We are a university robot soccer team. Our students write the vision and game software, and they need robots on the field this season to try it on.

We ask for the design of a small humanoid robot that plays soccer.

1. Ten complete robots a year.
2. Two legs, two arms and a head. Standing straight it is 300 to 600 mm tall, as our league asks, and it weighs no more than 3.2 kg.
3. It walks, sidesteps and turns on flat indoor carpet, and kicks with either foot while standing on the other.
4. It holds a 65 mm, 60 g ball that is placed between its hands, and throws it in from overhead.
5. It finds the ball with a camera only, from touching its toes to the far end of the field, and to either side without turning its body.
6. It falls several times in a match, in any direction. It must survive that and get up unaided.
7. It plays for 25 minutes on one charge. Our chargers are for 14.8 V lithium packs. At the field side, the pack is changed within five minutes with one hand tool at most.
8. It carries the computer that our software runs on: a 100 x 72 mm board with fixing holes at 93 x 65 mm, taking 5 V and 8 W.
9. One switch stops all movement while the computer keeps running. A fall must not work it.
10. A handler lifts the robot off the field with one hand.
11. Any drive can be replaced at a tournament with hand tools.
12. The maker is a small prototype workshop. There will be no moulds or press tools, and students do the assembly.

**Design reasoning**

**What one leg has to carry**

I take the full 3.2 kg, or 31.4 N, for every load, though my own budget is 2.5 kg. To kick, the robot stands on one leg. With the hips 40 mm either side of the middle and the torso upright, the stance hip holds 31.4 × 0.040 = 1.26 N·m in roll. With the knee folded 60° between two 105 mm links, the knee lies 105 × sin 30° = 52.5 mm off the line of the load, which asks 31.4 × 0.0525 = 1.65 N·m.

That settles the drives. A light servo with plastic gears gives 1.5 N·m at stall and would fail at the knee. The legs therefore get metal-geared bus servos of 3 N·m peak and 1.0 N·m continuous. The light ones serve in the arms and neck, where they save weight high up. One-legged standing is over the continuous rating, so the robot leans over its stance leg and rests on both feet. There each knee holds half, 0.82 N·m.

**Twenty axes**

A foot needs six axes to be placed and turned freely. Leaving out hip yaw would save two servos, but the robot would then turn by scuffing its feet on carpet. Each arm has three axes and the neck two: 12 + 6 + 2 = 20.

The two yaw servos lie flat on the torso floor, tail to tail. Each is 37.8 mm from output to tail, so the hips can't be closer than 76 mm; I set them 80 apart. At hip and ankle the pitch and roll axes cross in one point. Stacking those servos one above the other would lengthen the leg and complicate the gait sums. Instead the pitch servo sits in front and the roll servo behind it, joined by a milled insert. At the ankle the roll servo's horn faces forward and its body overhangs the heel, which keeps the foot's two brackets close together, with 46.5 mm between them.

**Keeping side loads off the servos**

A single plate on each horn would be lighter. Its slotted section is 17.8 × 2 mm, and 1260 N·mm across it gives 1260 / (17.8 × 2² / 6) = 106 MPa while standing still, with the servo's output bearing taking the same moment. Landings multiply that. So thigh and shin have two plates each, one on the horn and one on an idler with a 685 ball bearing. With their middles 43 mm apart, the same moment becomes 1.26 / 0.043 = 29 N in each.

Thigh and shin plates are flat, so they can be 2 mm 6061-T6. Sheet that is bent is 5052-H32, which takes a bend radius of one thickness. The hip yoke is 3 mm thick, and its rear leg takes the roll servo's 3 N·m through six M2 screws at 8 mm radius: 3000 / (6 × 8) = 62 N each. A bent yoke is never exact, so the roll axis is located at its horn, and the front bearing floats 0.4 mm each way. At the end of that float the idler still clears its insert by 0.3 mm.

Each yaw servo would otherwise carry the whole leg. A 6804 bearing in a turned housing under the floor takes thrust and tilt; 1.26 N·m over its 26 mm ball circle is 48 N. Two bearings on one shaft can fight each other, so shims between hub and horn make up the depth measured on each hip, within 0.02 mm. A hub turned to that depth would need no shims, but a new servo could then send it back to the lathe. The shims are 0.03, 0.05, 0.1 and 0.2 mm thick, which make every hundredth from 0.08 mm up. That comes within 0.005 mm and leaves 0.015 mm for measuring and the shims' own tolerance. For them the hub ends 0.5 mm below the horn, and so does the bearing's inner ring. Set 0.4 mm higher, the ring would clear the horn by only 0.1 mm.

**Feet, hands and eyes**

Over its edgings the foot is 71 mm wide. Its plate is 109 mm long, with side rails bent up and windows cut out. A rubber sole grips the carpet, and a rubber bumper meets the ball.

The arms are printed nylon. At ten robots a year nothing pays for a mould, and printing gives hollow links with lead channels and screw columns in one piece. The shoulder roll axes are 185 mm apart. With straight arms rolled 18° inward, the fingertips are 2 × (92.5 + 3 cos 18° − 211 sin 18°) = 60 mm apart, so they close on a 65 mm ball. The 0.5 N·m continuous rating gives 0.5 / 0.212 = 2.4 N at each tip. With friction of 0.3 the two hold 1.4 N, and the ball weighs 0.6 N. The arms must be raised first, since hanging arms meet the torso.

The head pans 120° each way and tilts from 30° up to 80° down. Fully bowed, its line of sight is within about 5° of the middle of a ball that touches the toes.

**Falling over**

If the centre of mass drops 0.2 m, a fall brings 31.4 × 0.2 = 6.3 J. Head and neck alone, at about 0.1 kg from 0.45 m, bring 0.44 J. I size the neck for its own share: the pan servo lies between two mounts held at both ends, by a flanged cross frame in front and by the switch tray's keel behind. By estimate this takes about 1 J; the neck bracket and the pan servo's plastic horn still need their own sum. It can't take the whole robot, so when the inertial module senses a fall, the controller throws the head back and the chest lands first. The lens is sunk below the face. Switches and buttons lie in a 10 mm deep tray, where the tallest button ends 2 mm below the rim.

**Power and leads**

25 minutes at an assumed average of 40 W is 16.7 Wh. A four-cell 1300 mAh pack holds 14.8 × 1.3 = 19.2 Wh. It lies low, on top of the yaw servos. All servos at stall draw about 34 A, too much for a small rocker. The servo switch therefore drives two transistors behind a 35 A fuse, and the computer has its own supply. The computer's 8 W passes through a gap pad into the aluminium back cover.

Three leg servos in a chain would put 3 × 1.9 = 5.7 A through a 3 A socket, so each has its own branch, from a splice or from the feed's plug. The leg feeds are 3.4 mm thick, and I want at least 3.5 diameters, or 11.9 mm, of bend radius. Every flexing loop is held at both ends. The tightest, beside the hip, comes to about 12.1 mm by estimate.

**Order of assembly**

The servos are addressed and centred first. The depth over each yaw hub is measured and its shims are picked, then hip and ankle blocks are closed with their plugs already in, because the hip pitch plug is shut in between the pair. The torso is built up from its floor, and legs, arms and head are fitted to it as units. The chest cover stands behind two floor lugs with one M3 screw each, and two hook-and-loop straps hold its top.

**Check against the brief**

- Ten a year without moulds or press tools: met. Apart from the two circuit boards, the pieces are cut, bent, turned, milled or printed.
- Height: met, about 494 mm looking ahead and 500 mm at most with the head raised.
- Mass: the links add up to about 2.9 kg by estimate. That is over my budget and too near 3.2 kg to count as met. All pieces and leads are to be summed before release; to be weighed.
- Walking and kicking: peak torque is enough (1.65 of 3 N·m). With each leg loaded half the time, the knee heats like a steady 1.65 × √0.5 = 1.17 N·m, over the continuous 1.0, so the gait must fold the loaded knee no more than 50° (0.99 N·m); gait and motor heating to be tested.
- Throw-in: the grip has a margin if friction reaches 0.3; grip and throw are to be tested.
- Seeing the ball: met for the neck's reach; detection at the far end to be tested.
- Falls: to be tested. A fall on the face depends on the controller moving the head in time. One to the side lands on an arm, whose forks and plastic horns have yet to be calculated.
- Getting up: to be tested. If the arms carry half the weight, each bears 7.8 N, and 1.5 N·m holds a 190 mm lever, but at stall. To move, at half that torque, the lever may be 95 mm. The arm is 212 mm long, so it must start well bent.
- 25 minutes: at 40 W this takes 87% of the pack's charge, which leaves little reserve and exceeds the usual 80% for lithium packs. Either the average falls to 37 W or pack and box must grow; the real draw is to be tested.
- Pack change: one hex key, two screws and two straps; the time is to be tested.
- Computer: it fits its four standoffs and takes 1.6 A of a 5 A regulator; the temperature of the cover is to be tested.
- Stop switch: it cuts the servos' power and leaves the computer's on. Its rocker ends 4.9 mm below the tray's rim, out of reach of a flat floor; whether a fall can work it is to be tested.
- One-handed lift: a strap arches from side to side behind the head. The neck lead loops close in front of its left half, so the room for a hand is to be tested.
- Drives replaced with hand tools: met. For a yaw servo, the horn's height over the case is measured on the old one and on the new with a micrometer depth gauge, and the shims are changed by the difference. The yoke lies 12 mm under the floor's lower face, the hub takes 9 mm and the horn 2.5 mm, which leaves 12 − 9 − 2.5 = 0.5 mm for shims. A new horn may therefore stand 0.4 mm farther out and still clear the bearing by 0.1 mm. The gauge and spare shims travel with the team's tools.

There are no hard stops. With the servo switch off, nothing guards links and leads, so stops must be added before release. The controller keeps links from meeting, and it must also keep the thigh low in a wide outward roll, where the hip loop would otherwise close to just under its limit. As the 12.1 mm is an estimate, the loop is to be measured on the first leg, over all the poses that the controller allows.

design.py (build123d, millimetres) builds the pieces and their assembly, and ends with product, the parts list, where each made piece names the folder of its shop programs. Its other words: bodies: what moves as one, the first standing still; joins: how the copies of a body hold; joints: a tree, each at 0 in the pose drawn; cables: drawn only; order: each copy with the way it comes from, and how far; show: about six seconds of the product at work; yearly: how many are made in a year; spec: the ratings, loads, sizes and flows of such a product; drives: what moves each axis; tools: tool points with their payload; balances: it walks, flies, swims or balances. Part 1 of 3:

FILE: design.py
import math
from collections import defaultdict

from build123d import *


# ---------------------------------------------------------------- skeleton
HIP_X, HIP_DROP = 40, 41  # hip centres, from the middle of the torso floor's underside
THIGH, SHIN, ANKLE_HEIGHT = 105, 105, 35
SHOULDER_Y, SHOULDER_Z = 4, 110
UPPER_ARM, ELBOW_AHEAD, WRIST, HAND_LENGTH = 94, 10, 64, 54
PAN_Y, PAN_Z = 6, 104  # middle of the pan servo
TILT_AHEAD, TILT_HEIGHT = 6, 35  # tilt axis, from the pan horn
HEAD_RAKE = 55  # the head stands this far above its line of sight
KNEE_RAKE = 42  # the knee servo leans forward from the thigh
BALL_KG = 0.06  # all that the hands ever lift, at a throw-in
LEFT, RIGHT = 1, -1
SIDES = {LEFT: "left", RIGHT: "right"}

# Range of each axis from the upright robot, and its angle in the stride (left, right). The controller keeps the links apart: the knee folds past 110
# only with the ankle bent forward, a leg swings fully inward only as the other gives way and fully outward only with the thigh low, the arms close on the ball only
# in front of the chest or overhead, and the head doesn't bow fully over a shoulder. When the inertial module senses a fall, the head is thrown back
LIMB_AXES = {
    "hip yaw": ((-45, 45), (-9, -8)),
    "hip roll": ((-20, 45), (5, 10)),
    "hip pitch": ((-45, 110), (29, 31)),
    "knee": ((0, 130), (51, 68)),
    "ankle pitch": ((-60, 60), (20, 43)),
    "ankle roll": ((-35, 35), (6, -2)),
    "shoulder pitch": ((-150, 150), (-17, -13)),
    "shoulder roll": ((-20, 100), (9, 8)),
    "elbow": ((0, 120), (73, 73)),
}
NECK_AXES = {"neck pan": ((-120, 120), -24), "neck tilt": ((-30, 80), 48)}

# ---------------------------------------------------------------- servos
CASE_FACE, CASE_FLANGE, HORN_FACE = 16, 4, 20.5  # the faces from the middle of either servo, along its axis, and between them the flange's thickness
HORN_D, HORN_T, BOLT_R, HORN_HUB_D = 22, 4.3, 8, 8
BOLTS = [(BOLT_R, 0), (0, BOLT_R), (-BOLT_R, 0), (0, -BOLT_R)]
LEG_WIDTH, LEG_HEAD, LEG_TAIL, LEG_BODY_W, LEG_BODY_HEAD, LEG_BODY_TAIL = 35.6, 12.8, 37.8, 34.6, 12.4, 32
LEG_ROW, LEG_HOLES, LEG_TAIL_HOLE, LEG_TAP_DEPTH = 15, (7, -5, -17, -29), (8.5, -35), 6
LEG_PAD_W, LEG_PAD_Y, LEG_PAD_H = 22.8, (-31, -12), 2
LEG_SOCKET_Y, LEG_SOCKET = -23, (11, 7.5)
ARM_WIDTH, ARM_HEAD, ARM_TAIL, ARM_BODY_W, ARM_BODY_TAIL = 32, 11.5, 38.5, 24.6, 33
ARM_ROW, ARM_HOLES, ARM_TAIL_HOLE, ARM_BOSS = 13.5, (-8, -16, -24), (8, -36), 18
ARM_SOCKET_Y, ARM_SOCKET = -16, (10, 5)
PIVOT_TAP_DEPTH, SOCKET_RIB, HORN_RECESS = 8, 10, (4.6, 1.2)
PLUG_PITCH, PLUG_PIN, PLUG_NOSE, PLUG_NOSE_T, PLUG_HEAD, PLUG_HEAD_T, PLUG_GRIP, SOCKET_WALL = 2.5, 0.6, 4, 3.8, 2.4, 5, 0.03, 0.6
M2_CLEAR, M25_CLEAR, M3_CLEAR, CLINCH_HOLE, SINK_D = 2.2, 2.7, 3.4, 4.2, 4.6
TAPPING_CLEAR, TAPPING_PILOT, PILOT_DEPTH, LONG_PILOT_DEPTH = 2.4, 1.75, 6, 9
LEAD_IN = 0.6  # at the mouth of every pocket and fork that takes a servo

# ---------------------------------------------------------------- legs
PLATE, PANEL = 2, 1.5  # every sheet is bent at an inside radius of its thickness
HUB_HOLE = 8.2
BEARING_BORE, BEARING_D, BEARING_W, INNER_RING_D = 5, 11, 5, 6.9  # 685
IDLER_T, IDLER_SEAT_D, IDLER_LIP_D, IDLER_LEAD_IN, BOSS_D = 5.8, 10.99, 9.6, 0.8, 6.8  # the idler's lip clears the front insert with the bearing floated onto its boss
CAP_SHANK_D, CAP_SHANK, CAP_HEAD, PIVOT_BORE = 4.98, 4.9, 1, 3.2
ROLL_FLOAT, ROLL_CAP_HEAD = 0.4, 2.4  # a roll axis is located at its horn; its bearing floats this far each way and takes up the bends' tolerance
ROLL_CAP_SHANK = BEARING_W + 2 * ROLL_FLOAT
INSERT_GAP, INSERT_LEG_T, INSERT_LEG_END, INSERT_EDGE, INSERT_R = 32.1, 2, 11.7, 4, 3.5
INSERT_W = INSERT_GAP + 2 * INSERT_LEG_T
FRONT_WEB_Y, FRONT_WEB, FRONT_BOSS = 20.5, 2.5, 1.1
BLOCK_WEB_Y, BLOCK_WEB = 22.6, 3
ROLL_SERVO_Y = BLOCK_WEB_Y + CASE_FACE
BLOCK_FRONT, BLOCK_REAR = FRONT_WEB_Y + FRONT_BOSS + ROLL_FLOAT + BEARING_W, ROLL_SERVO_Y + HORN_FACE
ANKLE_HORN_Y, ANKLE_WEB = 21.5, 2.5  # the ankle roll servo overhangs the heel, its horn forward
ANKLE_WEB_Y = ANKLE_HORN_Y + HORN_FACE - CASE_FACE
YOKE_W, YOKE_T, YOKE_TOP, YOKE_TIP, EYE_R = 32, 3, 29, 3, 11.5
YOKE_SLOT, YOKE_SLOT_Z, YOKE_FRONT_NOTCH = (10, 3), 14.5, 7.2
YOKE_REAR_TIP, ROLL_HORN_TURN = 7.5, 22.5  # the hip roll horn is set half a hole round, so that six of its holes lie clear of the notch
YAW_SERVO_Z = PLATE + CASE_FACE
YAW_SHIM_D, YAW_SHIM = 19.8, 0.5  # the nominal pack between hub and horn; it passes inside the bearing's inner ring
YAW_HUB = HIP_DROP - YOKE_TOP - (HORN_FACE - YAW_SERVO_Z) - YAW_SHIM
YAW_BORE, YAW_D, YAW_W, YAW_INNER_D = 20, 32, 7, 23.8  # 6804
HOUSING_D, HOUSING_H, HOUSING_SEAT_D, HOUSING_LIP_D, HOUSING_SCREW_R, HOUSING_TAP_DEPTH = 40, 11, 31.99, 29, 18, 5.5
HUB_SEAT_D, HUB_FLANGE_D, HUB_FLANGE_T, YAW_SPACER_D, YAW_SPACER_BORE = 20.01, 23, 2, 31.9, 28.5
HUB_MATCH = 0.02  # tolerance on the length of the hub's seat with its shims
HOUSING_DEPTH = HIP_DROP - YOKE_TOP - HUB_FLANGE_T
YAW_SPACER = HOUSING_DEPTH - YAW_W
SPACER_D, SPACER = 5, HORN_FACE - CASE_FACE
SPIGOT_D, SPIGOT, SPIGOT_HOLE = 4.03, 1.9, 4
KNEE_HOLES = [(LEG_ROW, -LEG_HOLES[2]), (LEG_TAIL_HOLE[0], -LEG_TAIL_HOLE[1])]
SLOT_L, SLOT_W, SLOT_PITCH, SLOT_ROW = 8, 2.6, 13, 4
TIE_Y, TIE_Z, TIE_T, TIE_H, TIE_SCREWS, TIE_TAP_DEPTH = -13, -33, 6, 14, (-4, 4), 8
MARKER_T, SHIN_STRIP, KNEE_PAD = 0.5, (35, 11), (31, 43, 1.5)
FOOT_IN, FOOT_OUT, TOE, HEEL, SOLE_T = 29, 39, 44, 65, 3
FOOT_TOP = SOLE_T + PLATE - ANKLE_HEIGHT
RAIL_Y, RAIL_TOP, RELIEF_W = (-28, 52), -22.5, 2
BRACKET_BASE, BRACKET_SCREW_X, BRACKET_SCREW_IN = 19, 6, 13
FOOT_SCREWS = [(x, y) for x in (-BRACKET_SCREW_X, BRACKET_SCREW_X) for y in (BRACKET_SCREW_IN - BLOCK_FRONT - PLATE, ANKLE_HORN_Y - BRACKET_SCREW_IN)]
FOOT_WINDOWS = [(-19, 2, 28, 56), (8, 29, 28, 56), (17, 29, -24, 21)]  # under the mat, to save weight
SOLE_WINDOWS = [(-20, 30, 18, 56), (-20, 30, -35, -24), (14, 30, -18, 12)]  # they leave a rim, and a pad under the ankle
MAT_T, EDGING_T, BUMPER_DEPTH, BUMPER_H, BUMPER_PROUD = 1, 1.5, 16, 14, 1.5

# ---------------------------------------------------------------- arms and head
CHEEK, FORK_BASE, FORK_W, FORK_REACH, PRINT_PLAY = 3, 4.5, 25, 26.5, 0.3
BUSH_D, BUSH_HOLE, BUSH_FLANGE_D, BUSH_FLANGE_T, BUSH_POCKET_D, BUSH_SEAT, RING_D, RING_T = 7.7, 8, 9.6, 0.8, 6, 4, 12, 2.5
CRADLE_R, CRADLE_H, PILOT_D, PILOT_H = 13, 1.5, 4.3, 1  # they centre a horn while its screws go in
BUSH_SHANK = HORN_FACE + PRINT_PLAY + CHEEK + PRINT_PLAY - ARM_BOSS
SLEEVE_W, SLEEVE_ROOM, SLEEVE_TOP, SLEEVE_BOTTOM, SLEEVE_FLOOR = 35, ARM_WIDTH + PRINT_PLAY, -13, -40.7, 2
SLEEVE_INNER, SLEEVE_OPEN, SLEEVE_SEAM = -15.7, (-11, -35.5), (-32, 1, 0.3)
LINK_W, LINK_POST, LINK_HOLLOW, COLLAR_W, COLLAR_H, LINK_WINDOW = 25, 8, (10.5, 4.5), 27, 4.5, (8.8, 13)
LINK_SCREWS = [(x, y) for x in (-LINK_POST, LINK_POST) for y in (-LINK_POST, LINK_POST)]
LUG_GAP, LUG_T, LUG_R, SADDLE_T = 2 * CASE_FACE + PRINT_PLAY, 2, 3, 2.8
LUG_FACE = LUG_GAP / 2 + LUG_T
SADDLE_Z = ARM_WIDTH / 2 + 0.2 - UPPER_ARM
SADDLE_HOLES = [-ELBOW_AHEAD - y for y in ARM_HOLES[::2]]
FOREARM_W, FOREARM_WALL, FOREARM_END = 23, 3.5, 7
HAND_SCREWS, HAND_SEAT, HAND_BLEND = [(-1, -7), (-1, 7)], 2.5, 2.5
NECK_D, NECK_BASE, NECK_BASE_T, NECK_SEAT = 22, 10, 6, 9
NECK_BACK, NECK_GUSSET = 15, 3  # base and cheeks reach this far behind the pan axis, against a blow on the face
HEAD_W, HEAD_REAR, HEAD_NOSE, LENS_SEAT, HEAD_BLEND, GUARD_TOP, GUARD_REAR = 35, 19, 54, (-47, -9), 2, 24, 9
CAMERA_D, CAMERA_DEPTH, CAMERA_FLANGE, CAMERA_SCREW_X, CAMERA_SINK = 12, 8, (25, 14, 1.5), 9.5, 6

# ---------------------------------------------------------------- torso
TORSO_W, TORSO_H, TORSO_FRONT, TORSO_BACK = 126, 117, -29, 58
INSIDE_X, INSIDE_FRONT = TORSO_W / 2 - PANEL, TORSO_FRONT + PANEL
SLANT_Y, SLANT_Z = 10, 19  # the lower rear corner is cut away from here on the floor to there on the back
FLOOR_BACK, FLOOR_FLANGE_Y, FLOOR_FLANGE_H = 20, (-23, 9), 16
FLOOR_NUTS = [(-17, 10.5), (3, 10.5)]
COVER_LUG_X, COVER_LUG_W, COVER_LUG_H, COVER_SCREW_Z = 34, 10, 13.5, 9.5
FRAME_Z, FRAME_FLANGE_END, FRAME_NUTS = (91, 116), -12.5, [(-17, 97), (-17, 110)]
FRAME_LIP, FRAME_LIP_X = 11, 55  # the flange along its lower edge
MOUNT_X, MOUNT_T, MOUNT_LIP, MOUNT_LIP_T, MOUNT_PITCH = 18.7, 5, 11.2, 3, 8
MOUNT_FACE, MOUNT_LIP_Y, MOUNT_WINDOW, MOUNT_NOSE = LUG_GAP / 2 + MOUNT_LIP_T, (-2, 41), (-13, 29, 9), (-16, 14.5)
BACK_Z, BACK_FLANGE_Z, BACK_FLANGE_END, BACK_NUTS = (23, 99), (27, 94), 43, [(48, 34), (48, 87)]
SKIRT_W, SKIRT_L, SKIRT_ANGLE, SERVICE_WINDOW = 114, 21, 68, (-20, 20, 5, 17.5)
VENT_X, VENT_L, VENT_W, VENT_PITCH, VENT_ROWS = 42, 22, 3.5, 7.5, 7
SWITCH_Z, ROCKER_X, ROCKER_HOLE, BUTTON_X, BUTTON_HOLE = 107, 44, (19.2, 12.9), 27, 7.3
TRAY_DEPTH, TRAY_H, TRAY_END, TRAY_SCREWS = 10, 19, 55, [(48.5, 98), (53, 104.5), (53, 112)]
TRAY_FLOOR = TORSO_BACK - TRAY_DEPTH
KEEL_T, KEEL_Z, KEEL_X, KEEL_FOOT = 3, 86, 46, (52, 53, BACK_FLANGE_Z[1] + 0.5)  # a beam under the tray's floor carries the rear ends of the neck mounts
MOUNT_END = TRAY_FLOOR - KEEL_T
COMPUTER, COMPUTER_Z, COMPUTER_HOLES, STANDOFF = (100, 72), 60.5, (93, 65), 6  # Pico-ITX
SPREADER, HEAT_PAD = (56, 50, 3.7), (54, 48, 1)  # the pad is squeezed by a fifth against the back cover
HANDLE_W, HANDLE_T, HANDLE_AT, HANDLE_LEAN, HANDLE_LEG, HANDLE_SCREWS = 14, 3, (35, 107), 25, 21, (-7, -16)
CARD, CARD_Z, PATCH, PATCH_Z, STRAP, STRAP_T, STRAP_RETURN = (80, 60), 70, (30, 26), 19, (22, 31), 1, 8.5
BATTERY, BOX_WALL, BOX_PLAY, BOX_EAR_T, FINGER_NOTCH = (72, 34, 29.5), 1.5, 2, 3, (16.5, 18)
BOX_W, BOX_H = BATTERY[0] + BOX_PLAY + 2 * BOX_WALL, BATTERY[2] + BOX_PLAY + 2 * BOX_WALL
BATTERY_PAD, PACK_PLUG = (70, 26, 3), (24, 8.2, 15.8)  # foam that takes up the play; a mated XT60 pair
BOX_FRONT, BOX_Z = INSIDE_FRONT + BOX_PLAY, YAW_SERVO_Z + CASE_FACE + LEG_PAD_H + 0.1
PACK_PLUG_Y, PACK_PLUG_Z = -22.6, PLATE + PACK_PLUG[2] / 2  # between the yaw servos and the chest cover
BOX_BACK = BOX_FRONT + BATTERY[1] + BOX_WALL
BOARD_T, BOARD_HOLE, POST_D, POST_H = 1.6, 2.4, 6, 5
POWER_BOARD, POWER_AT, POWER_HOLES = (118, 52), (0, 22.5, 48), [(x, y) for x in (-34, 34) for y in (-7, 18)]
CONTROL_BOARD, CONTROL_Y, CONTROL_HOLES = (55, 46), -2, [(x, y) for x in (-23.5, 23.5) for y in (-19, 7)]
LEG_PLUGS_Y, ARM_PLUGS_Y, LOGIC_PLUGS_Y = -12, 22.8, -7  # rows on the power board
PACK_LEAD_PITCH, PACK_LEAD_HOLE = 7.2, 3
POWER_PLUGS = {"battery": (-55, -5.4), "computer": (12.8, LOGIC_PLUGS_Y), "controller": (-10.7, LOGIC_PLUGS_Y),
               **{name: (x, LEG_PLUGS_Y) for name, x in (("left knee", -42.5), ("left hip", -25.5), ("right hip", 25.5), ("right knee", 42.5))},
               **{name: (x, ARM_PLUGS_Y) for name, x in (("left arm", -25.5), ("left shoulder", -14), ("servo switch", -4.5), ("main switch", 4), ("neck", 14), ("right shoulder", 25.5), ("right arm", 40))}}
CONTROL_PLUGS = {"power": (0, 16.7), "start": (22.5, 16.7), "stop": (-22.5, 16.7), "computer": (-13, 16.7), "inertial": (8, -17), "programmer": (-2.5, -16.7)}  # on the board
CONTROL_SOCKET_DEPTH = 6.3  # from the pins to the mouth of a side-entry PH socket
ARM_LEAD_HOLE, GROMMET_HOLE, GROMMET_D, GROMMET_LIP, GROMMET_NOSE = (35.5, 74), 11, 14, 1.5, (7, 3.5)  # the hole passes the arm lead's plug
IMU, IMU_AT, IMU_PITCH = (16, 21), (-2, 53), 15

# ---------------------------------------------------------------- leads, and what holds them
POWER_CORE = 1.7  # a leg feed is two of these, twisted, with a thin bus core in each groove between them
LEG_LEAD, ARM_LEAD, CAMERA_LEAD, FLAT_LEAD, FLAT_LEAD_W, PACK_LEAD = 2 * POWER_CORE, 3, 2.6, 1.3, 5.2, 3.5
CABLE_TIE, TIE_HEAD, THIGH_TIES, SHIN_TIES = (2.5, 1), (4, 4.5, 3.5), (-37, -50), (-39, -65)
TIE_WEB, TIE_EYE, TIE_CAP = 2 * SLOT_ROW - SLOT_W, (2, 3.2), 2  # a tie goes round its lead and a web of PLATE thickness, through an eye or notch on each side
TIE_LUG_W = TIE_WEB + 2 * TIE_EYE[0]
CLIP_W, CLIP_T, CLIP_REACH, CLIP_HOLE, CLIP_SQUEEZE, GROMMET_SQUEEZE = 6.4, 0.8, 7.5, 2.8, 0.2, 0.4  # P-clips and grommets close this much tighter than their lead
FEED_X, FEED_OUT, FLOOR_TIE_Z = [-POWER_PLUGS[name][0] for name in ("left hip", "left knee")], 6.5, 10  # the leg feeds drop from their plugs to lugs on the floor
FEED_Y = POWER_AT[1] + FEED_OUT
KNEE_LUG_BEND, KNEE_TIE_AT = 120, 5  # the knee feed's lug is folded past upright, so that the lead leaves it rearward in a wide loop
FEED_LUGS = [(FEED_X[0], FEED_Y - LEG_LEAD / 2 - 2 * PLATE, 90, FLOOR_TIE_Z - 2 * PLATE), (FEED_X[1], FEED_Y, KNEE_LUG_BEND, KNEE_TIE_AT)]  # x, y where the bend begins, its angle, the tie beyond it
YOKE_CLIP_X, KNEE_CLIP_Y, HIP_CLIP_Y = 12, -8, 51  # screws of the clips under and on the yoke
HIP_CLIP_TURN = 20  # the clip on the yoke points to the rear and this far outward, which opens both of its loops
HIP_FEED_TIE, HIP_BRANCH_TIE, ANKLE_BRANCH_TIE = (47, -8), (6, 30), (9, 36.5)  # where a lead passes under a tie round a roll servo: y, z; x, y; x, y
FIN_AT, HOOD_TIE_Y, CAMERA_LUG = (26.5, 26, 118.5), 0.5, (-37.8, 20)  # ties on the left neck mount, in the head guard's roof and on the head shell

ON_BASE = (Align.CENTER, Align.CENTER, Align.MIN)
HANGING = (Align.CENTER, Align.CENTER, Align.MAX)


# ---------------------------------------------------------------- helpers
def both(points):
    """Points and their mirror images across x = 0."""
    return [(s * x, *rest) for x, *rest in points for s in (1, -1)]


def turned(point, angle):
    return tuple(Vector(*point).rotate(Axis.Z, angle))[:2]


def outline(*corners):
    """A flat face through corners (x, y) or (x, y, radius)."""
    face = Face(Wire.make_polygon([c[:2] for c in corners]))
    for x, y, *radius in corners:
        if radius and radius[0]:
            face = face.fillet_2d(radius[0], [face.vertices().sort_by_distance((x, y, 0))[0]])
    return face if face.normal_at().Z > 0 else -face


def oblong(x0, x1, y0, y1, radius=0):
    return outline((x0, y0, radius), (x1, y0, radius), (x1, y1, radius), (x0, y1, radius))


def holes(plane, points, d, depth=None):
    """Drills the part in hand from that plane, against its normal."""
    with Locations(plane), Locations(*points):
        Cylinder(d / 2, depth or 300, align=HANGING, mode=Mode.SUBTRACT)


def fold(start, out, up, width, t, angle=90, radius=None):
    """Bends the sheet in hand toward up, where its outer face ends at start. Gives the plane of the flange's outer face: y away from the bend, z into the sheet."""
    flat = Plane(start, x_dir=Vector(out).cross(Vector(up)), z_dir=up)
    hinge = Axis(flat.origin + flat.z_dir * (t + (radius or t)), flat.x_dir)
    revolve(Face(Wire.make_polygon([flat.from_local_coords((x * width / 2, 0, z)) for x, z in ((-1, 0), (1, 0), (1, t), (-1, t))])), hinge, angle)
    swing = Axis((0, 0, 0), flat.x_dir)
    return Plane(hinge.position + (flat.origin - hinge.position).rotate(swing, angle), x_dir=flat.x_dir, z_dir=flat.z_dir.rotate(swing, angle))


def tab(width, length, radius=2):
    return outline((-width / 2, 0), (width / 2, 0), (width / 2, length, radius), (-width / 2, length, radius))


def tie_lug(tie_at):
    """A tab from y = 0, with a notch on each side for a cable tie."""
    w, web, low, high = TIE_LUG_W / 2, TIE_WEB / 2, tie_at - TIE_EYE[1] / 2, tie_at + TIE_EYE[1] / 2
    right = [(w, 0), (w, low), (web, low, 0.6), (web, high, 0.6), (w, high), (w, high + TIE_CAP, 1)]
    return outline(*right, *[(-x, *rest) for x, *rest in right[::-1]])


def spun(*corners):
    """Revolves corners (r, z) about z."""
    revolve(Plane.XZ * outline(*corners), Axis.Z)


def lead_in(mouth, width, height, size=LEAD_IN):
    """Flares an opening in the part in hand; mouth is the plane of its rim, z outward."""
    loft([mouth.offset(-size) * Face.make_rect(width, height), mouth * Face.make_rect(width + 2 * size, height + 2 * size)], mode=Mode.SUBTRACT)


def horn_pilot(face):
    """A tapered spigot that enters the recess in a horn."""
    with Locations(face):
        Cone(PILOT_D / 2, PILOT_D / 2 - 0.3, PILOT_H, align=ON_BASE)


# ---------------------------------------------------------------- bought: servos (z is the output axis, the tail points to -y)
LEG_SIDE_HOLES = both([(LEG_ROW, y) for y in LEG_HOLES])
ARM_CASE_HOLES = both([(ARM_ROW, y) for y in ARM_HOLES] + [ARM_TAIL_HOLE])
LEG_HORN_HOLES = [turned((BOLT_R, 0), 45 * k) for k in range(8)]
TOP_FACE, BACK_FACE = Plane.XY.offset(CASE_FACE), Plane((0, 0, -CASE_FACE), x_dir=(-1, 0, 0), z_dir=(0, 0, -1))


def bevelled(width, head, tail, at_head, at_tail):
    w = width / 2
    right = [(w - at_tail, -tail), (w, at_tail - tail), (w, head - at_head), (w - at_head, head)]
    return outline(*right, *[(-x, y) for x, y in right[::-1]])


def servo_shell(flange, body, socket_y, socket):
    """What both servo cases share: two flanges, the body between them, the socket's window and the output's bore."""
    extrude(Plane.XY.offset(CASE_FACE - CASE_FLANGE) * flange, CASE_FLANGE)
    extrude(Plane.XY.offset(-CASE_FACE) * flange, CASE_FLANGE)
    extrude(body, CASE_FACE - CASE_FLANGE, both=True)
    with Locations((0, socket_y)):
        Box(50, *socket, mode=Mode.SUBTRACT)
        Box(SOCKET_RIB, socket[0], socket[1] + 2, mode=Mode.SUBTRACT)
    holes(TOP_FACE, [(0, 0)], 6.1, 8)


def leg_servo_body():
    return bevelled(LEG_BODY_W, LEG_BODY_HEAD, LEG_BODY_TAIL, 3, 1)


def make_leg_servo():
    with BuildPart() as part:
        servo_shell(bevelled(LEG_WIDTH, LEG_HEAD, LEG_TAIL, 3, 5), leg_servo_body(), LEG_SOCKET_Y, LEG_SOCKET)
        for z in (CASE_FACE, -CASE_FACE - LEG_PAD_H):
            extrude(Plane.XY.offset(z) * oblong(-LEG_PAD_W / 2, LEG_PAD_W / 2, *LEG_PAD_Y, 4), LEG_PAD_H)
        for face in (TOP_FACE, BACK_FACE):
            holes(face, LEG_SIDE_HOLES, 2.5, LEG_TAP_DEPTH)
            holes(face, both([LEG_TAIL_HOLE]), 2.5, CASE_FLANGE)
        holes(BACK_FACE, [(0, 0)], HORN_D + 1, 2)
        with Locations((0, 0, BEARING_W - HORN_FACE)):
            Cylinder(BOSS_D / 2, 2, align=ON_BASE)
        holes(BACK_FACE, [(0, 0)], 3, PIVOT_TAP_DEPTH)
    return part.part


def make_arm_servo():
    with BuildPart() as part:
        servo_shell(bevelled(ARM_WIDTH, ARM_HEAD, ARM_TAIL, 5, 5), bevelled(ARM_BODY_W, ARM_HEAD - 0.4, ARM_BODY_TAIL, 2, 1), ARM_SOCKET_Y, ARM_SOCKET)
        for face in (TOP_FACE, BACK_FACE):
            holes(face, ARM_CASE_HOLES, 2, CASE_FLANGE)
        with Locations((0, 0, -ARM_BOSS)):
            Cylinder(RING_D / 2, ARM_BOSS - CASE_FACE, align=ON_BASE)
        holes(BACK_FACE.offset(ARM_BOSS - CASE_FACE), [(0, 0)], 3, PIVOT_TAP_DEPTH)
    return part.part


def make_horn(bolts, hub):
    with BuildPart() as part:
        with Locations((0, 0, HORN_FACE)):
            Cylinder(HORN_D / 2, HORN_T, align=HANGING)
            Cylinder(3, 12, align=HANGING)
            if hub:
                Cylinder(HORN_HUB_D / 2, hub, align=ON_BASE)
                chamfer(part.edges().sort_by(Axis.Z)[-1], 0.3)
        holes(Plane.XY.offset(HORN_FACE), bolts, 2, HORN_T)
        holes(Plane.XY.offset(HORN_FACE + hub), [(0, 0)], *HORN_RECESS)
    return part.part


def plug_section(size, grip=0.0):
    """Of a bus plug's nose; two bevelled corners key it."""
    w, t = (size[0] + grip) / 2 - SOCKET_WALL, (PLUG_NOSE_T + grip) / 2
    return outline((-w, -t), (w, -t), (w, t - 1), (w - 1, t), (1 - w, t), (-w, t - 1))


def plug_pins(face, pins, mode):
    with Locations(face.offset(-PLUG_NOSE)), GridLocations(PLUG_PITCH, 0, pins, 1):
        Box(PLUG_PIN, PLUG_PIN, PLUG_NOSE - 0.5, align=ON_BASE, mode=mode)


def socket_face(body_w, y, side):
    return Plane((side * (body_w / 2 + 0.2), y, 0), x_dir=(0, side, 0), z_dir=(side, 0, 0))


def make_sockets(body_w, y, size, pins):
    """The two keyed bus sockets of a servo."""
    with BuildPart() as part:
        with Locations((0, y)):
            Box(body_w + 0.4, *size)
            Box(SOCKET_RIB, size[0], size[1] + 2)
        for side in SIDES:
            face = socket_face(body_w, y, side)
            extrude(face * plug_section(size), -PLUG_NOSE, mode=Mode.SUBTRACT)
            plug_pins(face, pins, Mode.ADD)
    return part.part


def make_plug(size, pins):
    """A right-angle bus plug, whose wires leave along the servo's side; the socket's face is z = 0."""
    with BuildPart() as part:
        extrude(plug_section(size, PLUG_GRIP), -PLUG_NOSE)
        Box(size[0], PLUG_HEAD_T, PLUG_HEAD, align=ON_BASE)
        chamfer(part.edges().group_by(Axis.Z)[-1], 0.4)
        plug_pins(Plane.XY, pins, Mode.SUBTRACT)
    return part.part


# ---------------------------------------------------------------- bought: fasteners and units
def make_pan_screw(d, length, head_d, head_h, point=False):
    with BuildPart() as part:
        tip = [(0.2, -length), (d / 2, 1.8 - length)] if point else [(d * 0.38, -length), (d / 2, d * 0.12 - length)]
        spun((0, -length), *tip, (d / 2, 0), (head_d / 2, 0), (head_d / 2, head_h, head_h * 0.55), (0, head_h))
        with Locations((0, 0, head_h)):
            Box(d, 0.45, head_h, mode=Mode.SUBTRACT)
            Box(0.45, d, head_h, mode=Mode.SUBTRACT)
    return part.part


def make_button_screw(d, length):
    head_r, head_h, key = {2.5: (2.35, 1.4, 1.5), 3: (2.85, 1.65, 2)}[d]
    with BuildPart() as part:
        with BuildSketch(Plane.XZ):
            with BuildLine():
                Polyline((d * 0.45, head_h), (0, head_h), (0, -length), (d * 0.38, -length), (d / 2, d * 0.12 - length), (d / 2, 0), (head_r, 0), (head_r, 0.25))
                RadiusArc((head_r, 0.25), (d * 0.45, head_h), -d)
            make_face()
        revolve(axis=Axis.Z)
        with BuildSketch(Plane.XY.offset(head_h)):
            RegularPolygon(key / 2, 6, major_radius=False)
        extrude(amount=-1, mode=Mode.SUBTRACT)
    return part.part


def make_countersunk_screw(d, length, head_d):
    with BuildPart() as part:
        spun((0, -length), (d * 0.38, -length), (d / 2, d * 0.12 - length), (d / 2, (d - head_d) / 2), (head_d / 2, 0), (0, 0))
        with BuildSketch():
            RegularPolygon(0.65, 6, major_radius=False)
        extrude(amount=-0.8, mode=Mode.SUBTRACT)
    return part.part


def make_nut(d, flats, height):
    with BuildPart() as part:
        with BuildSketch():
            RegularPolygon(flats / 2, 6, major_radius=False)
            Circle(d / 2, mode=Mode.SUBTRACT)
        extrude(amount=height)
    return part.part


def make_lock_nut():
    with BuildPart() as part:
        add(make_nut(3, 5.5, 2.4))
        spun((1.5, 2.4), (2.6, 2.4), (2.6, 4, 0.4), (1.5, 4))
    return part.part


def make_grommet():
    """Slit on one side to go over the arm's lead, and squeezed shut on it by the panel's hole; its nose points outward."""
    r, groove, bore, (nose_d, nose) = GROMMET_D / 2, GROMMET_HOLE / 2, (ARM_LEAD - GROMMET_SQUEEZE) / 2, GROMMET_NOSE
    with BuildPart() as part:
        spun((bore, -GROMMET_LIP, 0.5), (r, -GROMMET_LIP, 1), (r, 0), (groove, 0), (groove, PANEL), (r, PANEL), (r, PANEL + GROMMET_LIP, 1), (nose_d / 2, PANEL + nose), (bore, PANEL + nose, 0.5))
    return part.part


def make_cable_tie(lead):
    """Round a web, whose face is z = 0, and the lead that lies on it."""
    w, (width, t), r = TIE_WEB / 2, CABLE_TIE, lead / 2 - 0.1
    with BuildPart() as part:
        with BuildSketch(Plane.XZ):
            add(outline((-w - t, -PLATE - t, t), (w + t, -PLATE - t, t), (w + t, lead + t, r + t), (-w - t, lead + t, r + t)))
            add(outline((-w, -PLATE), (w, -PLATE), (w, lead, r), (-w, lead, r)), mode=Mode.SUBTRACT)
        extrude(amount=width / 2, both=True)
        with Locations((w + TIE_HEAD[0] / 2, 0, 0)):
            Box(*TIE_HEAD, align=ON_BASE)
    return part.part


def make_servo_tie(*over_lead):
    """Round a leg servo's body, between its flanges, and over a lead at those corners. Its head lies sunk at the servo's tail."""
    width, t = CABLE_TIE
    corners = [(v.X, v.Y) for v in leg_servo_body().vertices()] + list(over_lead)
    loop = outline(*sorted(corners, key=lambda c: math.atan2(c[1], c[0])))
    with BuildPart() as part:
        with BuildSketch():
            add(loop)
            offset(amount=t)
            add(loop, mode=Mode.SUBTRACT)
        extrude(amount=width / 2, both=True)
        with Locations(Plane.XZ.offset(LEG_BODY_TAIL + t / 2)), Locations((-LEG_PAD_W / 2, 0)):
            Box(*TIE_HEAD, align=ON_BASE)
    return part.part


def over_branch(x, y):
    """The corners of a flat lead that lies on a servo's head or tail, whose face is at y."""
    return [(x + way * FLAT_LEAD_W / 2, y + math.copysign(FLAT_LEAD, y)) for way in SIDES]


def clip_height(lead):
    """Of a lead's middle over the flat side of its clip."""
    return CLIP_T + (lead - CLIP_SQUEEZE) / 2


def make_clip(lead):
    """A P-clip, drawn shut by its screw on the z axis; the flat side is z = 0 and the lead runs along y."""
    r = clip_height(lead)
    with BuildPart() as part:
        with BuildSketch(Plane.XZ):
            add(oblong(-CLIP_W / 2, CLIP_REACH, 0, 2 * CLIP_T))
            with Locations((CLIP_REACH, r)):
                Circle(r)
                Circle(r - CLIP_T, mode=Mode.SUBTRACT)
        extrude(amount=CLIP_W / 2, both=True)
        fillet(part.edges().filter_by(Axis.Z).group_by(Axis.X)[0], 2.5)
        holes(Plane.XY.offset(2 * CLIP_T), [(0, 0)], CLIP_HOLE)
    return part.part


def make_clinch_nut():
    with BuildPart() as part:
        spun((1.5, -0.9), (CLINCH_HOLE / 2, -0.9), (CLINCH_HOLE / 2, 0), (3.15, 0), (3.15, 1.5), (1.5, 1.5))
    return part.part


def make_ring(d, bore, length):
    with BuildPart() as part:
        Cylinder(d / 2, length, align=ON_BASE)
        Hole(bore / 2)
    return part.part


def make_rocker_switch():
    with BuildPart() as part:
        Box(21, 15, 2, align=ON_BASE)
        Box(19, 12.7, 11, align=HANGING)
        extrude(Plane.XZ * outline((-8.3, 2), (8.3, 2), (8.3, 5.1), (-8.3, 3.1)), 5, both=True)
        with Locations(*both([(3.5, 0, -11)])):
            Box(0.8, 4.8, 6.1, align=HANGING)
    return part.part


def make_push_button():
    with BuildPart() as part:
        spun((0, -12), (4.75, -12), (4.75, -PANEL), (3.5, -PANEL), (3.5, 4), (2, 4), (2, 8), (0, 8))
        with Locations(*both([(2.5, 0, -12)])):
            Box(1, 0.6, 5.1, align=HANGING)
    return part.part


def make_battery():
    with BuildPart() as part:
        Box(*BATTERY, align=ON_BASE)
        fillet(part.edges().filter_by(Axis.X), 2)
    return part.part


def make_pack_plug():
    length, t, h = PACK_PLUG
    with BuildPart() as part:
        extrude(Plane.YZ * outline((-t / 2, 0), (t / 2, 0), (t / 2, h - 2.5), (t / 2 - 2.5, h), (2.5 - t / 2, h), (-t / 2, h - 2.5)), length / 2, both=True)
        with Locations(*[(x, y, h / 2 - 1) for x in (-length / 3, length / 3) for y in (-t / 2, t / 2)]):
            Box(5, 1, 8, mode=Mode.SUBTRACT)
    return part.part


def make_computer():
    """The board, with its processor's heat spreader underneath, and memory, wireless card and sockets on top; the service sockets open downward."""
    with BuildPart() as part:
        Box(*COMPUTER, BOARD_T, align=ON_BASE)
        with GridLocations(*COMPUTER_HOLES, 2, 2):
            Hole(1.6)
        Box(*SPREADER, align=HANGING)
        with Locations((0, -4, BOARD_T)):
            Box(46, 26, 3, align=ON_BASE)
        with Locations(*both([(9, 7 - COMPUTER[1] / 2, BOARD_T)])):
            Box(14, 14, 7, align=ON_BASE)
        with Locations(*both([(9, -COMPUTER[1] / 2, BOARD_T + 1)])):
            Box(12.5, 18, 5, align=ON_BASE, mode=Mode.SUBTRACT)
        with Locations((-37, -6, BOARD_T)):
            Box(20, 30, 5, align=ON_BASE)
        with Locations((34, 14, BOARD_T), (34, -14, BOARD_T)):
            Box(14, 14, 7, align=ON_BASE)
        with Locations((-34, 22, BOARD_T), (-10, 22, BOARD_T)):
            Box(12, 6, 7, align=ON_BASE)
    return part.part


def make_inertial_module():
    with BuildPart() as part:
        Box(*IMU, BOARD_T, align=ON_BASE)
        with GridLocations(0, IMU_PITCH, 1, 2):
            Hole(BOARD_HOLE / 2)
        with Locations((-3, 0, BOARD_T)):
            Box(4, 4, 1, align=ON_BASE)
        with Locations((5, 0, BOARD_T)):
            Box(5, 10, 5, align=ON_BASE)
    return part.part


def make_camera():
    length, width, t = CAMERA_FLANGE
    with BuildPart() as part:
        with BuildSketch():
            SlotOverall(length, width)
            with Locations(*both([(CAMERA_SCREW_X, 0)])):
                Circle(TAPPING_CLEAR / 2, mode=Mode.SUBTRACT)
        extrude(amount=t)
        spun((0, -CAMERA_DEPTH), (CAMERA_D / 2, -CAMERA_DEPTH), (CAMERA_D / 2, 4, 0.8), (4.4, 4), (3, 2.4), (0, 2.8))
    return part.part


# ---------------------------------------------------------------- hip and ankle blocks
WEB_SCREWS = both([(LEG_ROW, y) for y in LEG_HOLES[::3]])


def insert_legs(web, web_y, holes_y):
    """The two legs that lie on the pitch servo's flanges."""
    top = web_y - INSERT_LEG_END
    for x in (INSERT_GAP / 2, -INSERT_W / 2):
        extrude(Plane.XY.offset(web) * oblong(x, x + INSERT_LEG_T, min(holes_y) - INSERT_EDGE, max(holes_y) + INSERT_EDGE), top - web)
    lead_in(Plane.XY.offset(top), INSERT_GAP, 100)
    holes(Plane.YZ.offset(INSERT_W), [(y, web_y - LEG_ROW) for y in holes_y], M25_CLEAR)


def make_block_insert():
    """Joins the hip roll servo's back to the pitch servo's rear flanges."""
    w, gap, top, end = INSERT_W / 2, LEG_PAD_W / 2 + 0.2, LEG_HOLES[0] + INSERT_EDGE, LEG_HOLES[3] - INSERT_EDGE
    right = [(gap, LEG_PAD_Y[1] + 0.3, INSERT_R), (gap, end), (w, end), (w, top)]
    with BuildPart() as part:
        extrude(outline(*right, *[(-x, *rest) for x, *rest in right[::-1]]), BLOCK_WEB)
        insert_legs(BLOCK_WEB, BLOCK_WEB_Y, LEG_HOLES[1:3])
        holes(Plane.XY.offset(BLOCK_WEB), WEB_SCREWS, M25_CLEAR)
    return part.part


def make_ankle_insert():
    """Straddles the ankle roll servo's horn and joins its face to the pitch servo's rear flanges."""
    w, gap, top, end = INSERT_W / 2, LEG_PAD_W / 2 + 0.2, LEG_HOLES[0] + INSERT_EDGE, 1 - LEG_TAIL
    right = [(gap, LEG_PAD_Y[0] - 0.3, INSERT_R), (gap, top), (w, top), (w, end, 6)]
    with BuildPart() as part:
        extrude(outline(*right, *[(-x, *rest) for x, *rest in right[::-1]]), ANKLE_WEB)
        insert_legs(ANKLE_WEB, ANKLE_WEB_Y, LEG_HOLES[1:3])
        holes(Plane.XY.offset(ANKLE_WEB), WEB_SCREWS, M25_CLEAR)
    return part.part


def make_front_insert():
    """Carries the idler of the roll axis in front of the pitch servo."""
    with BuildPart() as part:
        extrude(oblong(-INSERT_W / 2, INSERT_W / 2, LEG_HOLES[1] - INSERT_EDGE, LEG_HOLES[0] + INSERT_EDGE), FRONT_WEB)
        insert_legs(FRONT_WEB, FRONT_WEB_Y, LEG_HOLES[:2])
        Cylinder(BOSS_D / 2, FRONT_BOSS, align=HANGING)
        Hole(1.5)
    return part.part


def make_idler():
    """M7 seat for a 685 bearing, which the link's plate shuts in; four M2 on the horns' 16 mm circle."""
    r, seat, lip = HORN_D / 2, IDLER_SEAT_D / 2, IDLER_T - BEARING_W
    with BuildPart() as part:
        spun((IDLER_LIP_D / 2, 0), (r, 0), (r, IDLER_T - IDLER_LEAD_IN), (r - IDLER_LEAD_IN, IDLER_T), (seat + 0.3, IDLER_T), (seat, IDLER_T - 0.3), (seat, lip), (IDLER_LIP_D / 2, lip))
        holes(Plane.XY.offset(IDLER_T), BOLTS, 2)
    return part.part


def bearing_cap(shank, head):
    r, bore = CAP_SHANK_D / 2, PIVOT_BORE / 2
    with BuildPart() as part:
        spun((bore, -head), (BOSS_D / 2, -head), (BOSS_D / 2, 0), (r, 0), (r, shank - 0.3), (r - 0.3, shank), (bore, shank))
    return part.part


def make_idler_cap():
    """The spigot of a 685 bearing; its head clamps the inner ring."""
    return bearing_cap(CAP_SHANK, CAP_HEAD)


def make_roll_cap():
    """Screwed down on the front insert's boss, it leaves the bearing free to float; its head runs into the yoke's front notch."""
    return bearing_cap(ROLL_CAP_SHANK, ROLL_CAP_HEAD)


def make_yaw_hub():
    """k6 seat for a 6804 bearing; the flange passes the leg's thrust to its inner ring. Shims make the seat up to suit its own hip, within HUB_MATCH of the depth
    from the inner ring's lower face to the horn, so that the horn's screws don't pull the bearing against the servo's own."""
    bore, seat, flange = HUB_HOLE / 2, HUB_SEAT_D / 2, HUB_FLANGE_D / 2
    with BuildPart() as part:
        spun((bore, 0), (flange, 0), (flange, HUB_FLANGE_T), (seat, HUB_FLANGE_T), (seat, YAW_HUB - 0.4), (seat - 0.4, YAW_HUB), (bore + 0.4, YAW_HUB), (bore, YAW_HUB - 0.4))
        holes(Plane.XY.offset(YAW_HUB), BOLTS, M2_CLEAR)
    return part.part


HOUSING_SCREWS = [turned((HOUSING_SCREW_R, 0), angle) for angle in (60, 120, 240, 300)]
YOKE_CLIP_HOLES = both([(YOKE_CLIP_X, y) for y in (KNEE_CLIP_Y, HIP_CLIP_Y)])
ROLL_BOLTS = [turned((BOLT_R, 0), 45 * k - ROLL_HORN_TURN) for k in range(6)]


def make_yaw_housing():
    """Hangs under the torso floor (z = 0). M7 seat for a 6804 bearing, which takes the leg's thrust and tilting moment off the yaw servo."""
    r, seat, lip = HOUSING_D / 2, HOUSING_SEAT_D / 2, HOUSING_LIP_D / 2
    with BuildPart() as part:
        spun((lip, -HOUSING_H), (r, -HOUSING_H), (r, -0.3), (r - 0.3, 0), (seat + 0.4, 0), (seat, -0.4), (seat, -HOUSING_DEPTH), (lip, -HOUSING_DEPTH))
        holes(Plane.XY, HOUSING_SCREWS, 2, HOUSING_TAP_DEPTH)
    return part.part


def make_yaw_spacer():
    """Between the yaw bearing's outer ring and the torso floor."""
    return make_ring(YAW_SPACER_D, YAW_SPACER_BORE, YAW_SPACER)


def make_yaw_shims():
    """The pack between a yaw hub and its horn, drawn as one at its nominal thickness."""
    with BuildPart() as part:
        add(make_ring(YAW_SHIM_D, HUB_HOLE, YAW_SHIM))
        holes(Plane.XY.offset(YAW_SHIM), BOLTS, M2_CLEAR)
    return part.part


def make_hip_yoke():
    """Both legs end in a flared notch, so that the hip block slides in from below. The rear leg takes the roll torque through six screws.
    The top is tapped M2.5 along both edges; the outer pair takes the feeds' clips."""
    axis, w = YOKE_TOP - 2 * YOKE_T, YOKE_W / 2
    with BuildPart() as part:
        extrude(Plane.XY.offset(YOKE_TOP - YOKE_T) * oblong(-w, w, YOKE_T - BLOCK_FRONT, BLOCK_REAR - YOKE_T), YOKE_T)
        holes(Plane.XY.offset(YOKE_TOP), BOLTS, M2_CLEAR)
        holes(Plane.XY.offset(YOKE_TOP), [(0, 0)], HUB_HOLE)
        holes(Plane.XY.offset(YOKE_TOP), YOKE_CLIP_HOLES, 2.5)
        for y, way, tip, notch, bolts in ((YOKE_T - BLOCK_FRONT, -1, YOKE_TIP, YOKE_FRONT_NOTCH, BOLTS[:3]), (BLOCK_REAR - YOKE_T, 1, YOKE_REAR_TIP, HUB_HOLE, ROLL_BOLTS)):
            face, end, r = fold((0, y, YOKE_TOP), (0, way, 0), (0, 0, -1), YOKE_W, YOKE_T), axis + tip, notch / 2
            with BuildSketch(face):
                add(outline((-w, 0), (w, 0), (w, 6, 10), (EYE_R, end, 2), (r + 1, end), (r, end - 1.5), (r, axis), (-r, axis), (-r, end - 1.5), (-r - 1, end), (-EYE_R, end, 2), (-w, 6, 10)))
                with Locations((0, axis)):
                    Circle(r, mode=Mode.SUBTRACT)
                with Locations(*[(x, axis - y) for x, y in bolts]):
                    Circle(M2_CLEAR / 2, mode=Mode.SUBTRACT)
                if way < 0:
                    with Locations((0, axis - YOKE_SLOT_Z)):
                        SlotOverall(*YOKE_SLOT, mode=Mode.SUBTRACT)
            extrude(amount=YOKE_T)
    return part.part


# ---------------------------------------------------------------- thigh and shin (x runs backward, y up, from the upper axis)
def knee_point(hole):
    x, y = turned(hole, KNEE_RAKE)
    return x, y - THIGH


def pivot_holes(y):
    with Locations((0, y)):
        Circle(HUB_HOLE / 2, mode=Mode.SUBTRACT)
        with Locations(*BOLTS):
            Circle(M2_CLEAR / 2, mode=Mode.SUBTRACT)

def slot_rows(x, first, count):
    with Locations((x, first - SLOT_PITCH * (count - 1) / 2)), GridLocations(2 * SLOT_ROW, SLOT_PITCH, 2, count):
        SlotOverall(SLOT_L, SLOT_W, rotation=90, mode=Mode.SUBTRACT)


def make_thigh_plate():
    with BuildPart() as part:
        with BuildSketch():
            add(outline((EYE_R, 0), (-EYE_R, 0), (-EYE_R, -61, 24), (-26, -73, 3), (4, -89, 5), (EYE_R, -68, 30)))
            Circle(EYE_R)
            pivot_holes(0)
            slot_rows(0, -24, 4)
            with Locations(*map(knee_point, KNEE_HOLES)):
                Circle(SPIGOT_HOLE / 2, mode=Mode.SUBTRACT)
        extrude(amount=PLATE)
    return part.part


def make_shin_plate():
    with BuildPart() as part:
        with BuildSketch():
            add(outline((EYE_R, 0), (-EYE_R, 0), (-18, -22, 20), (-18, -48, 40), (-EYE_R, -SHIN), (EYE_R, -SHIN)))
            with Locations((0, 0), (0, -SHIN)):
                Circle(EYE_R)
            pivot_holes(0)
            pivot_holes(-SHIN)
            slot_rows(0, -26, 5)
            with Locations(*[(TIE_Y, TIE_Z + z) for z in TIE_SCREWS]):
                Circle(M25_CLEAR / 2, mode=Mode.SUBTRACT)
        extrude(amount=PLATE)
    return part.part


def make_knee_spacer():
    """Its spigot is pressed into the thigh plate."""
    bore, r, end = M25_CLEAR / 2, SPIGOT_D / 2, SPACER + SPIGOT
    with BuildPart() as part:
        spun((bore, 0), (SPACER_D / 2, 0), (SPACER_D / 2, SPACER), (r, SPACER), (r, end - 0.3), (r - 0.3, end), (bore, end))
    return part.part


def make_shin_tie():
    with BuildPart() as part:
        Box(2 * HORN_FACE, TIE_T, TIE_H)
        for side in SIDES:
            holes(Plane((side * HORN_FACE, 0, 0), x_dir=(0, 0, 1), z_dir=(side, 0, 0)), [(z, 0) for z in TIE_SCREWS], 2.5, TIE_TAP_DEPTH)
    return part.part


def make_pad(width, length, t, radius):
    with BuildPart() as part:
        with BuildSketch():
            RectangleRounded(width, length, radius)
        extrude(amount=t)
    return part.part


def make_shin_strip():
    return make_pad(*SHIN_STRIP, MARKER_T, 0.6)


def make_knee_pad():
    return make_pad(*KNEE_PAD, 2)


# ---------------------------------------------------------------- feet (from the ankle centre)
def make_ankle_bracket():
    """Stands on the idler in front and on the horn behind; the base points to +y."""
    with BuildPart() as part:
        with BuildSketch(Plane.XZ):
            add(oblong(-EYE_R, EYE_R, FOOT_TOP + 2 * PLATE, 0))
            Circle(EYE_R)
            pivot_holes(0)
        extrude(amount=PLATE)
        face = fold((0, -PLATE, FOOT_TOP + 2 * PLATE), (0, 0, -1), (0, 1, 0), 2 * EYE_R, PLATE)
        extrude(face * tab(2 * EYE_R, BRACKET_BASE - 2 * PLATE), PLATE)
        holes(face.offset(PLATE), both([(BRACKET_SCREW_X, BRACKET_SCREW_IN - 2 * PLATE)]), CLINCH_HOLE, PLATE)
    return part.part


def make_left_foot_plate():
    under, length = FOOT_TOP - PLATE, RAIL_Y[1] - RAIL_Y[0]
    with BuildPart() as part:
        extrude(Plane.XY.offset(under) * oblong(-FOOT_IN, FOOT_OUT, -TOE, HEEL, 2), PLATE)
        for edge, way in ((-FOOT_IN, -1), (FOOT_OUT, 1)):
            with Locations((edge, sum(RAIL_Y) / 2, under)):
                Box(4 * PLATE, length, 10, mode=Mode.SUBTRACT)
            with BuildSketch(Plane.XY.offset(under)):
                with Locations((edge, RAIL_Y[0] - RELIEF_W / 2), (edge, RAIL_Y[1] + RELIEF_W / 2)):
                    SlotOverall(4 * PLATE + 2 * RELIEF_W, RELIEF_W)
            extrude(amount=PLATE, mode=Mode.SUBTRACT)
            face = fold((edge - way * 2 * PLATE, sum(RAIL_Y) / 2, under), (way, 0, 0), (0, 0, 1), length, PLATE)
            extrude(face * tab(length, RAIL_TOP - under - 2 * PLATE, 1), PLATE)
        holes(Plane.XY, FOOT_SCREWS, M3_CLEAR)
        for window in FOOT_WINDOWS:
            extrude(Plane.XY.offset(under) * oblong(*window, 4), PLATE, mode=Mode.SUBTRACT)
    return part.part


def make_right_foot_plate():
    with BuildPart() as part:
        add(mirror(make_left_foot_plate(), Plane.YZ, mode=Mode.PRIVATE))
    return part.part


def make_sole():
    """Turned over, it fits the other foot. The holes take the screw heads."""
    with BuildPart() as part:
        extrude(oblong(-FOOT_IN, FOOT_OUT, -TOE, HEEL, 2), SOLE_T)
        holes(Plane.XY.offset(SOLE_T), FOOT_SCREWS, 7)
        for window in SOLE_WINDOWS:
            extrude(oblong(*window, 4), SOLE_T, mode=Mode.SUBTRACT)
    return part.part


def make_foot_mat():
    front, w = BUMPER_DEPTH - BUMPER_PROUD - TOE + 0.3, EYE_R + 0.5
    inner, outer, rear = 2 * PLATE - FOOT_IN, FOOT_OUT - 2 * PLATE, ANKLE_HORN_Y + 0.5
    with BuildPart() as part:
        extrude(outline((inner, front), (-w, front), (-w, BRACKET_BASE - BLOCK_FRONT, 1), (w, BRACKET_BASE - BLOCK_FRONT, 1), (w, front), (outer, front), (outer, HEEL, 1), (inner, HEEL, 1)), MAT_T)
        extrude(oblong(-w, w, rear - BRACKET_BASE - 1, rear, 0.6), MAT_T, mode=Mode.SUBTRACT)
    return part.part


def make_foot_edging():
    low, high = FOOT_TOP + MAT_T, RAIL_TOP - 1.5
    with BuildPart() as part:
        extrude(outline((2 - TOE, 0.3 - ANKLE_HEIGHT, 1), (HEEL, 0.3 - ANKLE_HEIGHT, 1), (HEEL, low, 1), (RAIL_Y[1] + 4, low), (RAIL_Y[1], high), (2 - TOE, high, 1)), EDGING_T)
    return part.part


BUMPER_SECTION = [(0, 0, 4), (BUMPER_DEPTH, 0), (BUMPER_DEPTH, BUMPER_H, 3), (0, BUMPER_H, 7)]
BUMPER_L = FOOT_IN + FOOT_OUT


def make_toe_bumper():
    with BuildPart() as part:
        extrude(Plane.YZ * outline(*BUMPER_SECTION), BUMPER_L / 2, both=True)
    return part.part


# ---------------------------------------------------------------- arms
def fork_cheeks(plane, shape, reach):
    """Two cheeks that take a servo from the plane's +x, where they end at reach: above, a ramp and a cradle for its horn; below, a boss for its bush."""
    far, r = -HORN_FACE - PRINT_PLAY, RING_D / 2
    for offset in (HORN_FACE, far - CHEEK):
        extrude(plane.offset(offset) * shape, CHEEK)
    ramp = outline((reach - 2, HORN_FACE), (reach, HORN_FACE), (reach, HORN_FACE + LEAD_IN))
    extrude(plane * (Plane.XZ * ramp), FORK_W, both=True, mode=Mode.SUBTRACT)
    with BuildSketch(plane.offset(HORN_FACE)) as cradle:
        Circle(CRADLE_R)
        Circle((HORN_D + PRINT_PLAY) / 2, mode=Mode.SUBTRACT)
        add(outline((0, 0), (-CRADLE_R, CRADLE_R), (-CRADLE_R, -CRADLE_R)), mode=Mode.INTERSECT)
        add(shape, mode=Mode.INTERSECT)
    extrude(cradle.sketch, -CRADLE_H)
    boss = outline((0, far), (r, far), (r, far + RING_T - LEAD_IN), (r - LEAD_IN, far + RING_T), (0, far + RING_T))
    revolve(plane * (Plane.XZ * boss), Axis(plane.origin, plane.z_dir))
    holes(plane.offset(30), [(0, 0)], BUSH_HOLE)
    holes(plane.offset(30), BOLTS, M2_CLEAR)


def make_fork():
    """Shoulder and elbow bracket: z is the servo's axis, the base lies toward -x."""
    r, far = FORK_W / 2, HORN_FACE + PRINT_PLAY + CHEEK
    base = Plane.YZ.offset(FORK_BASE - FORK_REACH)
    with BuildPart() as part:
        extrude(base * oblong(-r, r, -far, HORN_FACE + CHEEK), -FORK_BASE)
        fork_cheeks(Plane.XY, outline((-FORK_REACH, -r), (r, -r, r - 0.1), (r, r, r - 0.1), (-FORK_REACH, r)), r)
        corners = part.edges().filter_by(Axis.Y).group_by(Axis.X)
        fillet(corners[0], 4.5)
        fillet(part.edges().filter_by(Axis.Y).filter_by_position(Axis.X, FORK_BASE - FORK_REACH - 0.1, FORK_BASE - FORK_REACH + 0.1), 1.5)
        holes(base, BOLTS, TAPPING_CLEAR, FORK_BASE)
        holes(base, BOLTS, 4.8, FORK_BASE - CHEEK)
        holes(base, [(0, -15.5), (0, 15.5)], 4.5, FORK_BASE)
        holes(Plane.XY.offset(30), [(-17, 0)], 4)
        horn_pilot(base.offset(-FORK_BASE).reverse())
    return part.part


def make_pivot_bush():
    r, bore, top = BUSH_D / 2, PIVOT_BORE / 2, BUSH_SHANK + BUSH_FLANGE_T
    with BuildPart() as part:
        spun((bore, 0), (r, 0), (r, BUSH_SHANK), (BUSH_FLANGE_D / 2, BUSH_SHANK), (BUSH_FLANGE_D / 2, top), (BUSH_POCKET_D / 2, top), (BUSH_POCKET_D / 2, BUSH_SEAT), (bore, BUSH_SEAT))
    return part.part


def make_arm_sleeve():
    """A socket for the tail of the shoulder roll servo. Its inner side (-x) is open, for the servo's plug and for the fork as the arm swings inward."""
    w, room, (across, along), (seam_z, seam_w, seam_depth) = SLEEVE_W / 2, SLEEVE_ROOM / 2, LINK_HOLLOW, SLEEVE_SEAM
    with BuildPart() as part:
        extrude(Plane.XY.offset(SLEEVE_BOTTOM) * oblong(SLEEVE_INNER, w, -w, w, 1), SLEEVE_TOP - SLEEVE_BOTTOM)
        extrude(Plane.XZ * bevelled(SLEEVE_W, 0, -SLEEVE_BOTTOM, 1, 5), w, both=True, mode=Mode.INTERSECT)
        extrude(Plane.XZ * bevelled(SLEEVE_ROOM, 0, -SLEEVE_BOTTOM - SLEEVE_FLOOR, 1, 4.5), room, both=True, mode=Mode.SUBTRACT)
        extrude(Plane.XZ * oblong(-w, *SLEEVE_OPEN, 0), room, both=True, mode=Mode.SUBTRACT)
        lead_in(Plane.XY.offset(SLEEVE_TOP), SLEEVE_ROOM, SLEEVE_ROOM)
        with BuildSketch(Plane.XY.offset(seam_z)):
            Rectangle(2 * SLEEVE_W, 2 * SLEEVE_W)
            add(oblong(-SLEEVE_W, w - seam_depth, seam_depth - w, w - seam_depth, 0.7), mode=Mode.SUBTRACT)
        extrude(amount=seam_w, mode=Mode.SUBTRACT)
        holes(Plane.XZ.offset(w), both([ARM_TAIL_HOLE]), M2_CLEAR)
        holes(Plane.XY, LINK_SCREWS, TAPPING_CLEAR)
        extrude(oblong(-across - 1, across + 1, -along, along, 3), SLEEVE_BOTTOM, mode=Mode.SUBTRACT)
    return part.part


def link_hollow():
    """The cross between the upper arm's screw columns; a plug passes along either bar."""
    for across, along in (LINK_HOLLOW, LINK_HOLLOW[::-1]):
        extrude(oblong(-across, across, -along, along, 1), -UPPER_ARM, mode=Mode.SUBTRACT)


def make_upper_arm():
    """A hollow post with a screw column in each corner. The arm's lead enters by the rear window and forks inside."""
    w, collar, bottom = LINK_W / 2, COLLAR_W / 2, SADDLE_Z + SADDLE_T
    window_w, window_top = LINK_WINDOW[0] / 2, SLEEVE_BOTTOM - COLLAR_H - 1
    with BuildPart() as part:
        extrude(Plane.XY.offset(bottom) * oblong(-w, w, -w, w, 2), SLEEVE_BOTTOM - bottom)
        extrude(Plane.XY.offset(SLEEVE_BOTTOM) * oblong(-w, w, -collar, collar, 2), -COLLAR_H)
        link_hollow()
        holes(Plane.XY.offset(SLEEVE_BOTTOM), LINK_SCREWS, TAPPING_PILOT, LONG_PILOT_DEPTH)
        holes(Plane.XY.offset(bottom + LONG_PILOT_DEPTH), LINK_SCREWS, TAPPING_PILOT, LONG_PILOT_DEPTH)
        extrude(Plane.XZ * oblong(-window_w, window_w, window_top - LINK_WINDOW[1], window_top, 2.5), w, both=True, mode=Mode.SUBTRACT)
        holes(Plane.YZ.offset(w), [(0, SLEEVE_BOTTOM - 17)], 4)
    return part.part
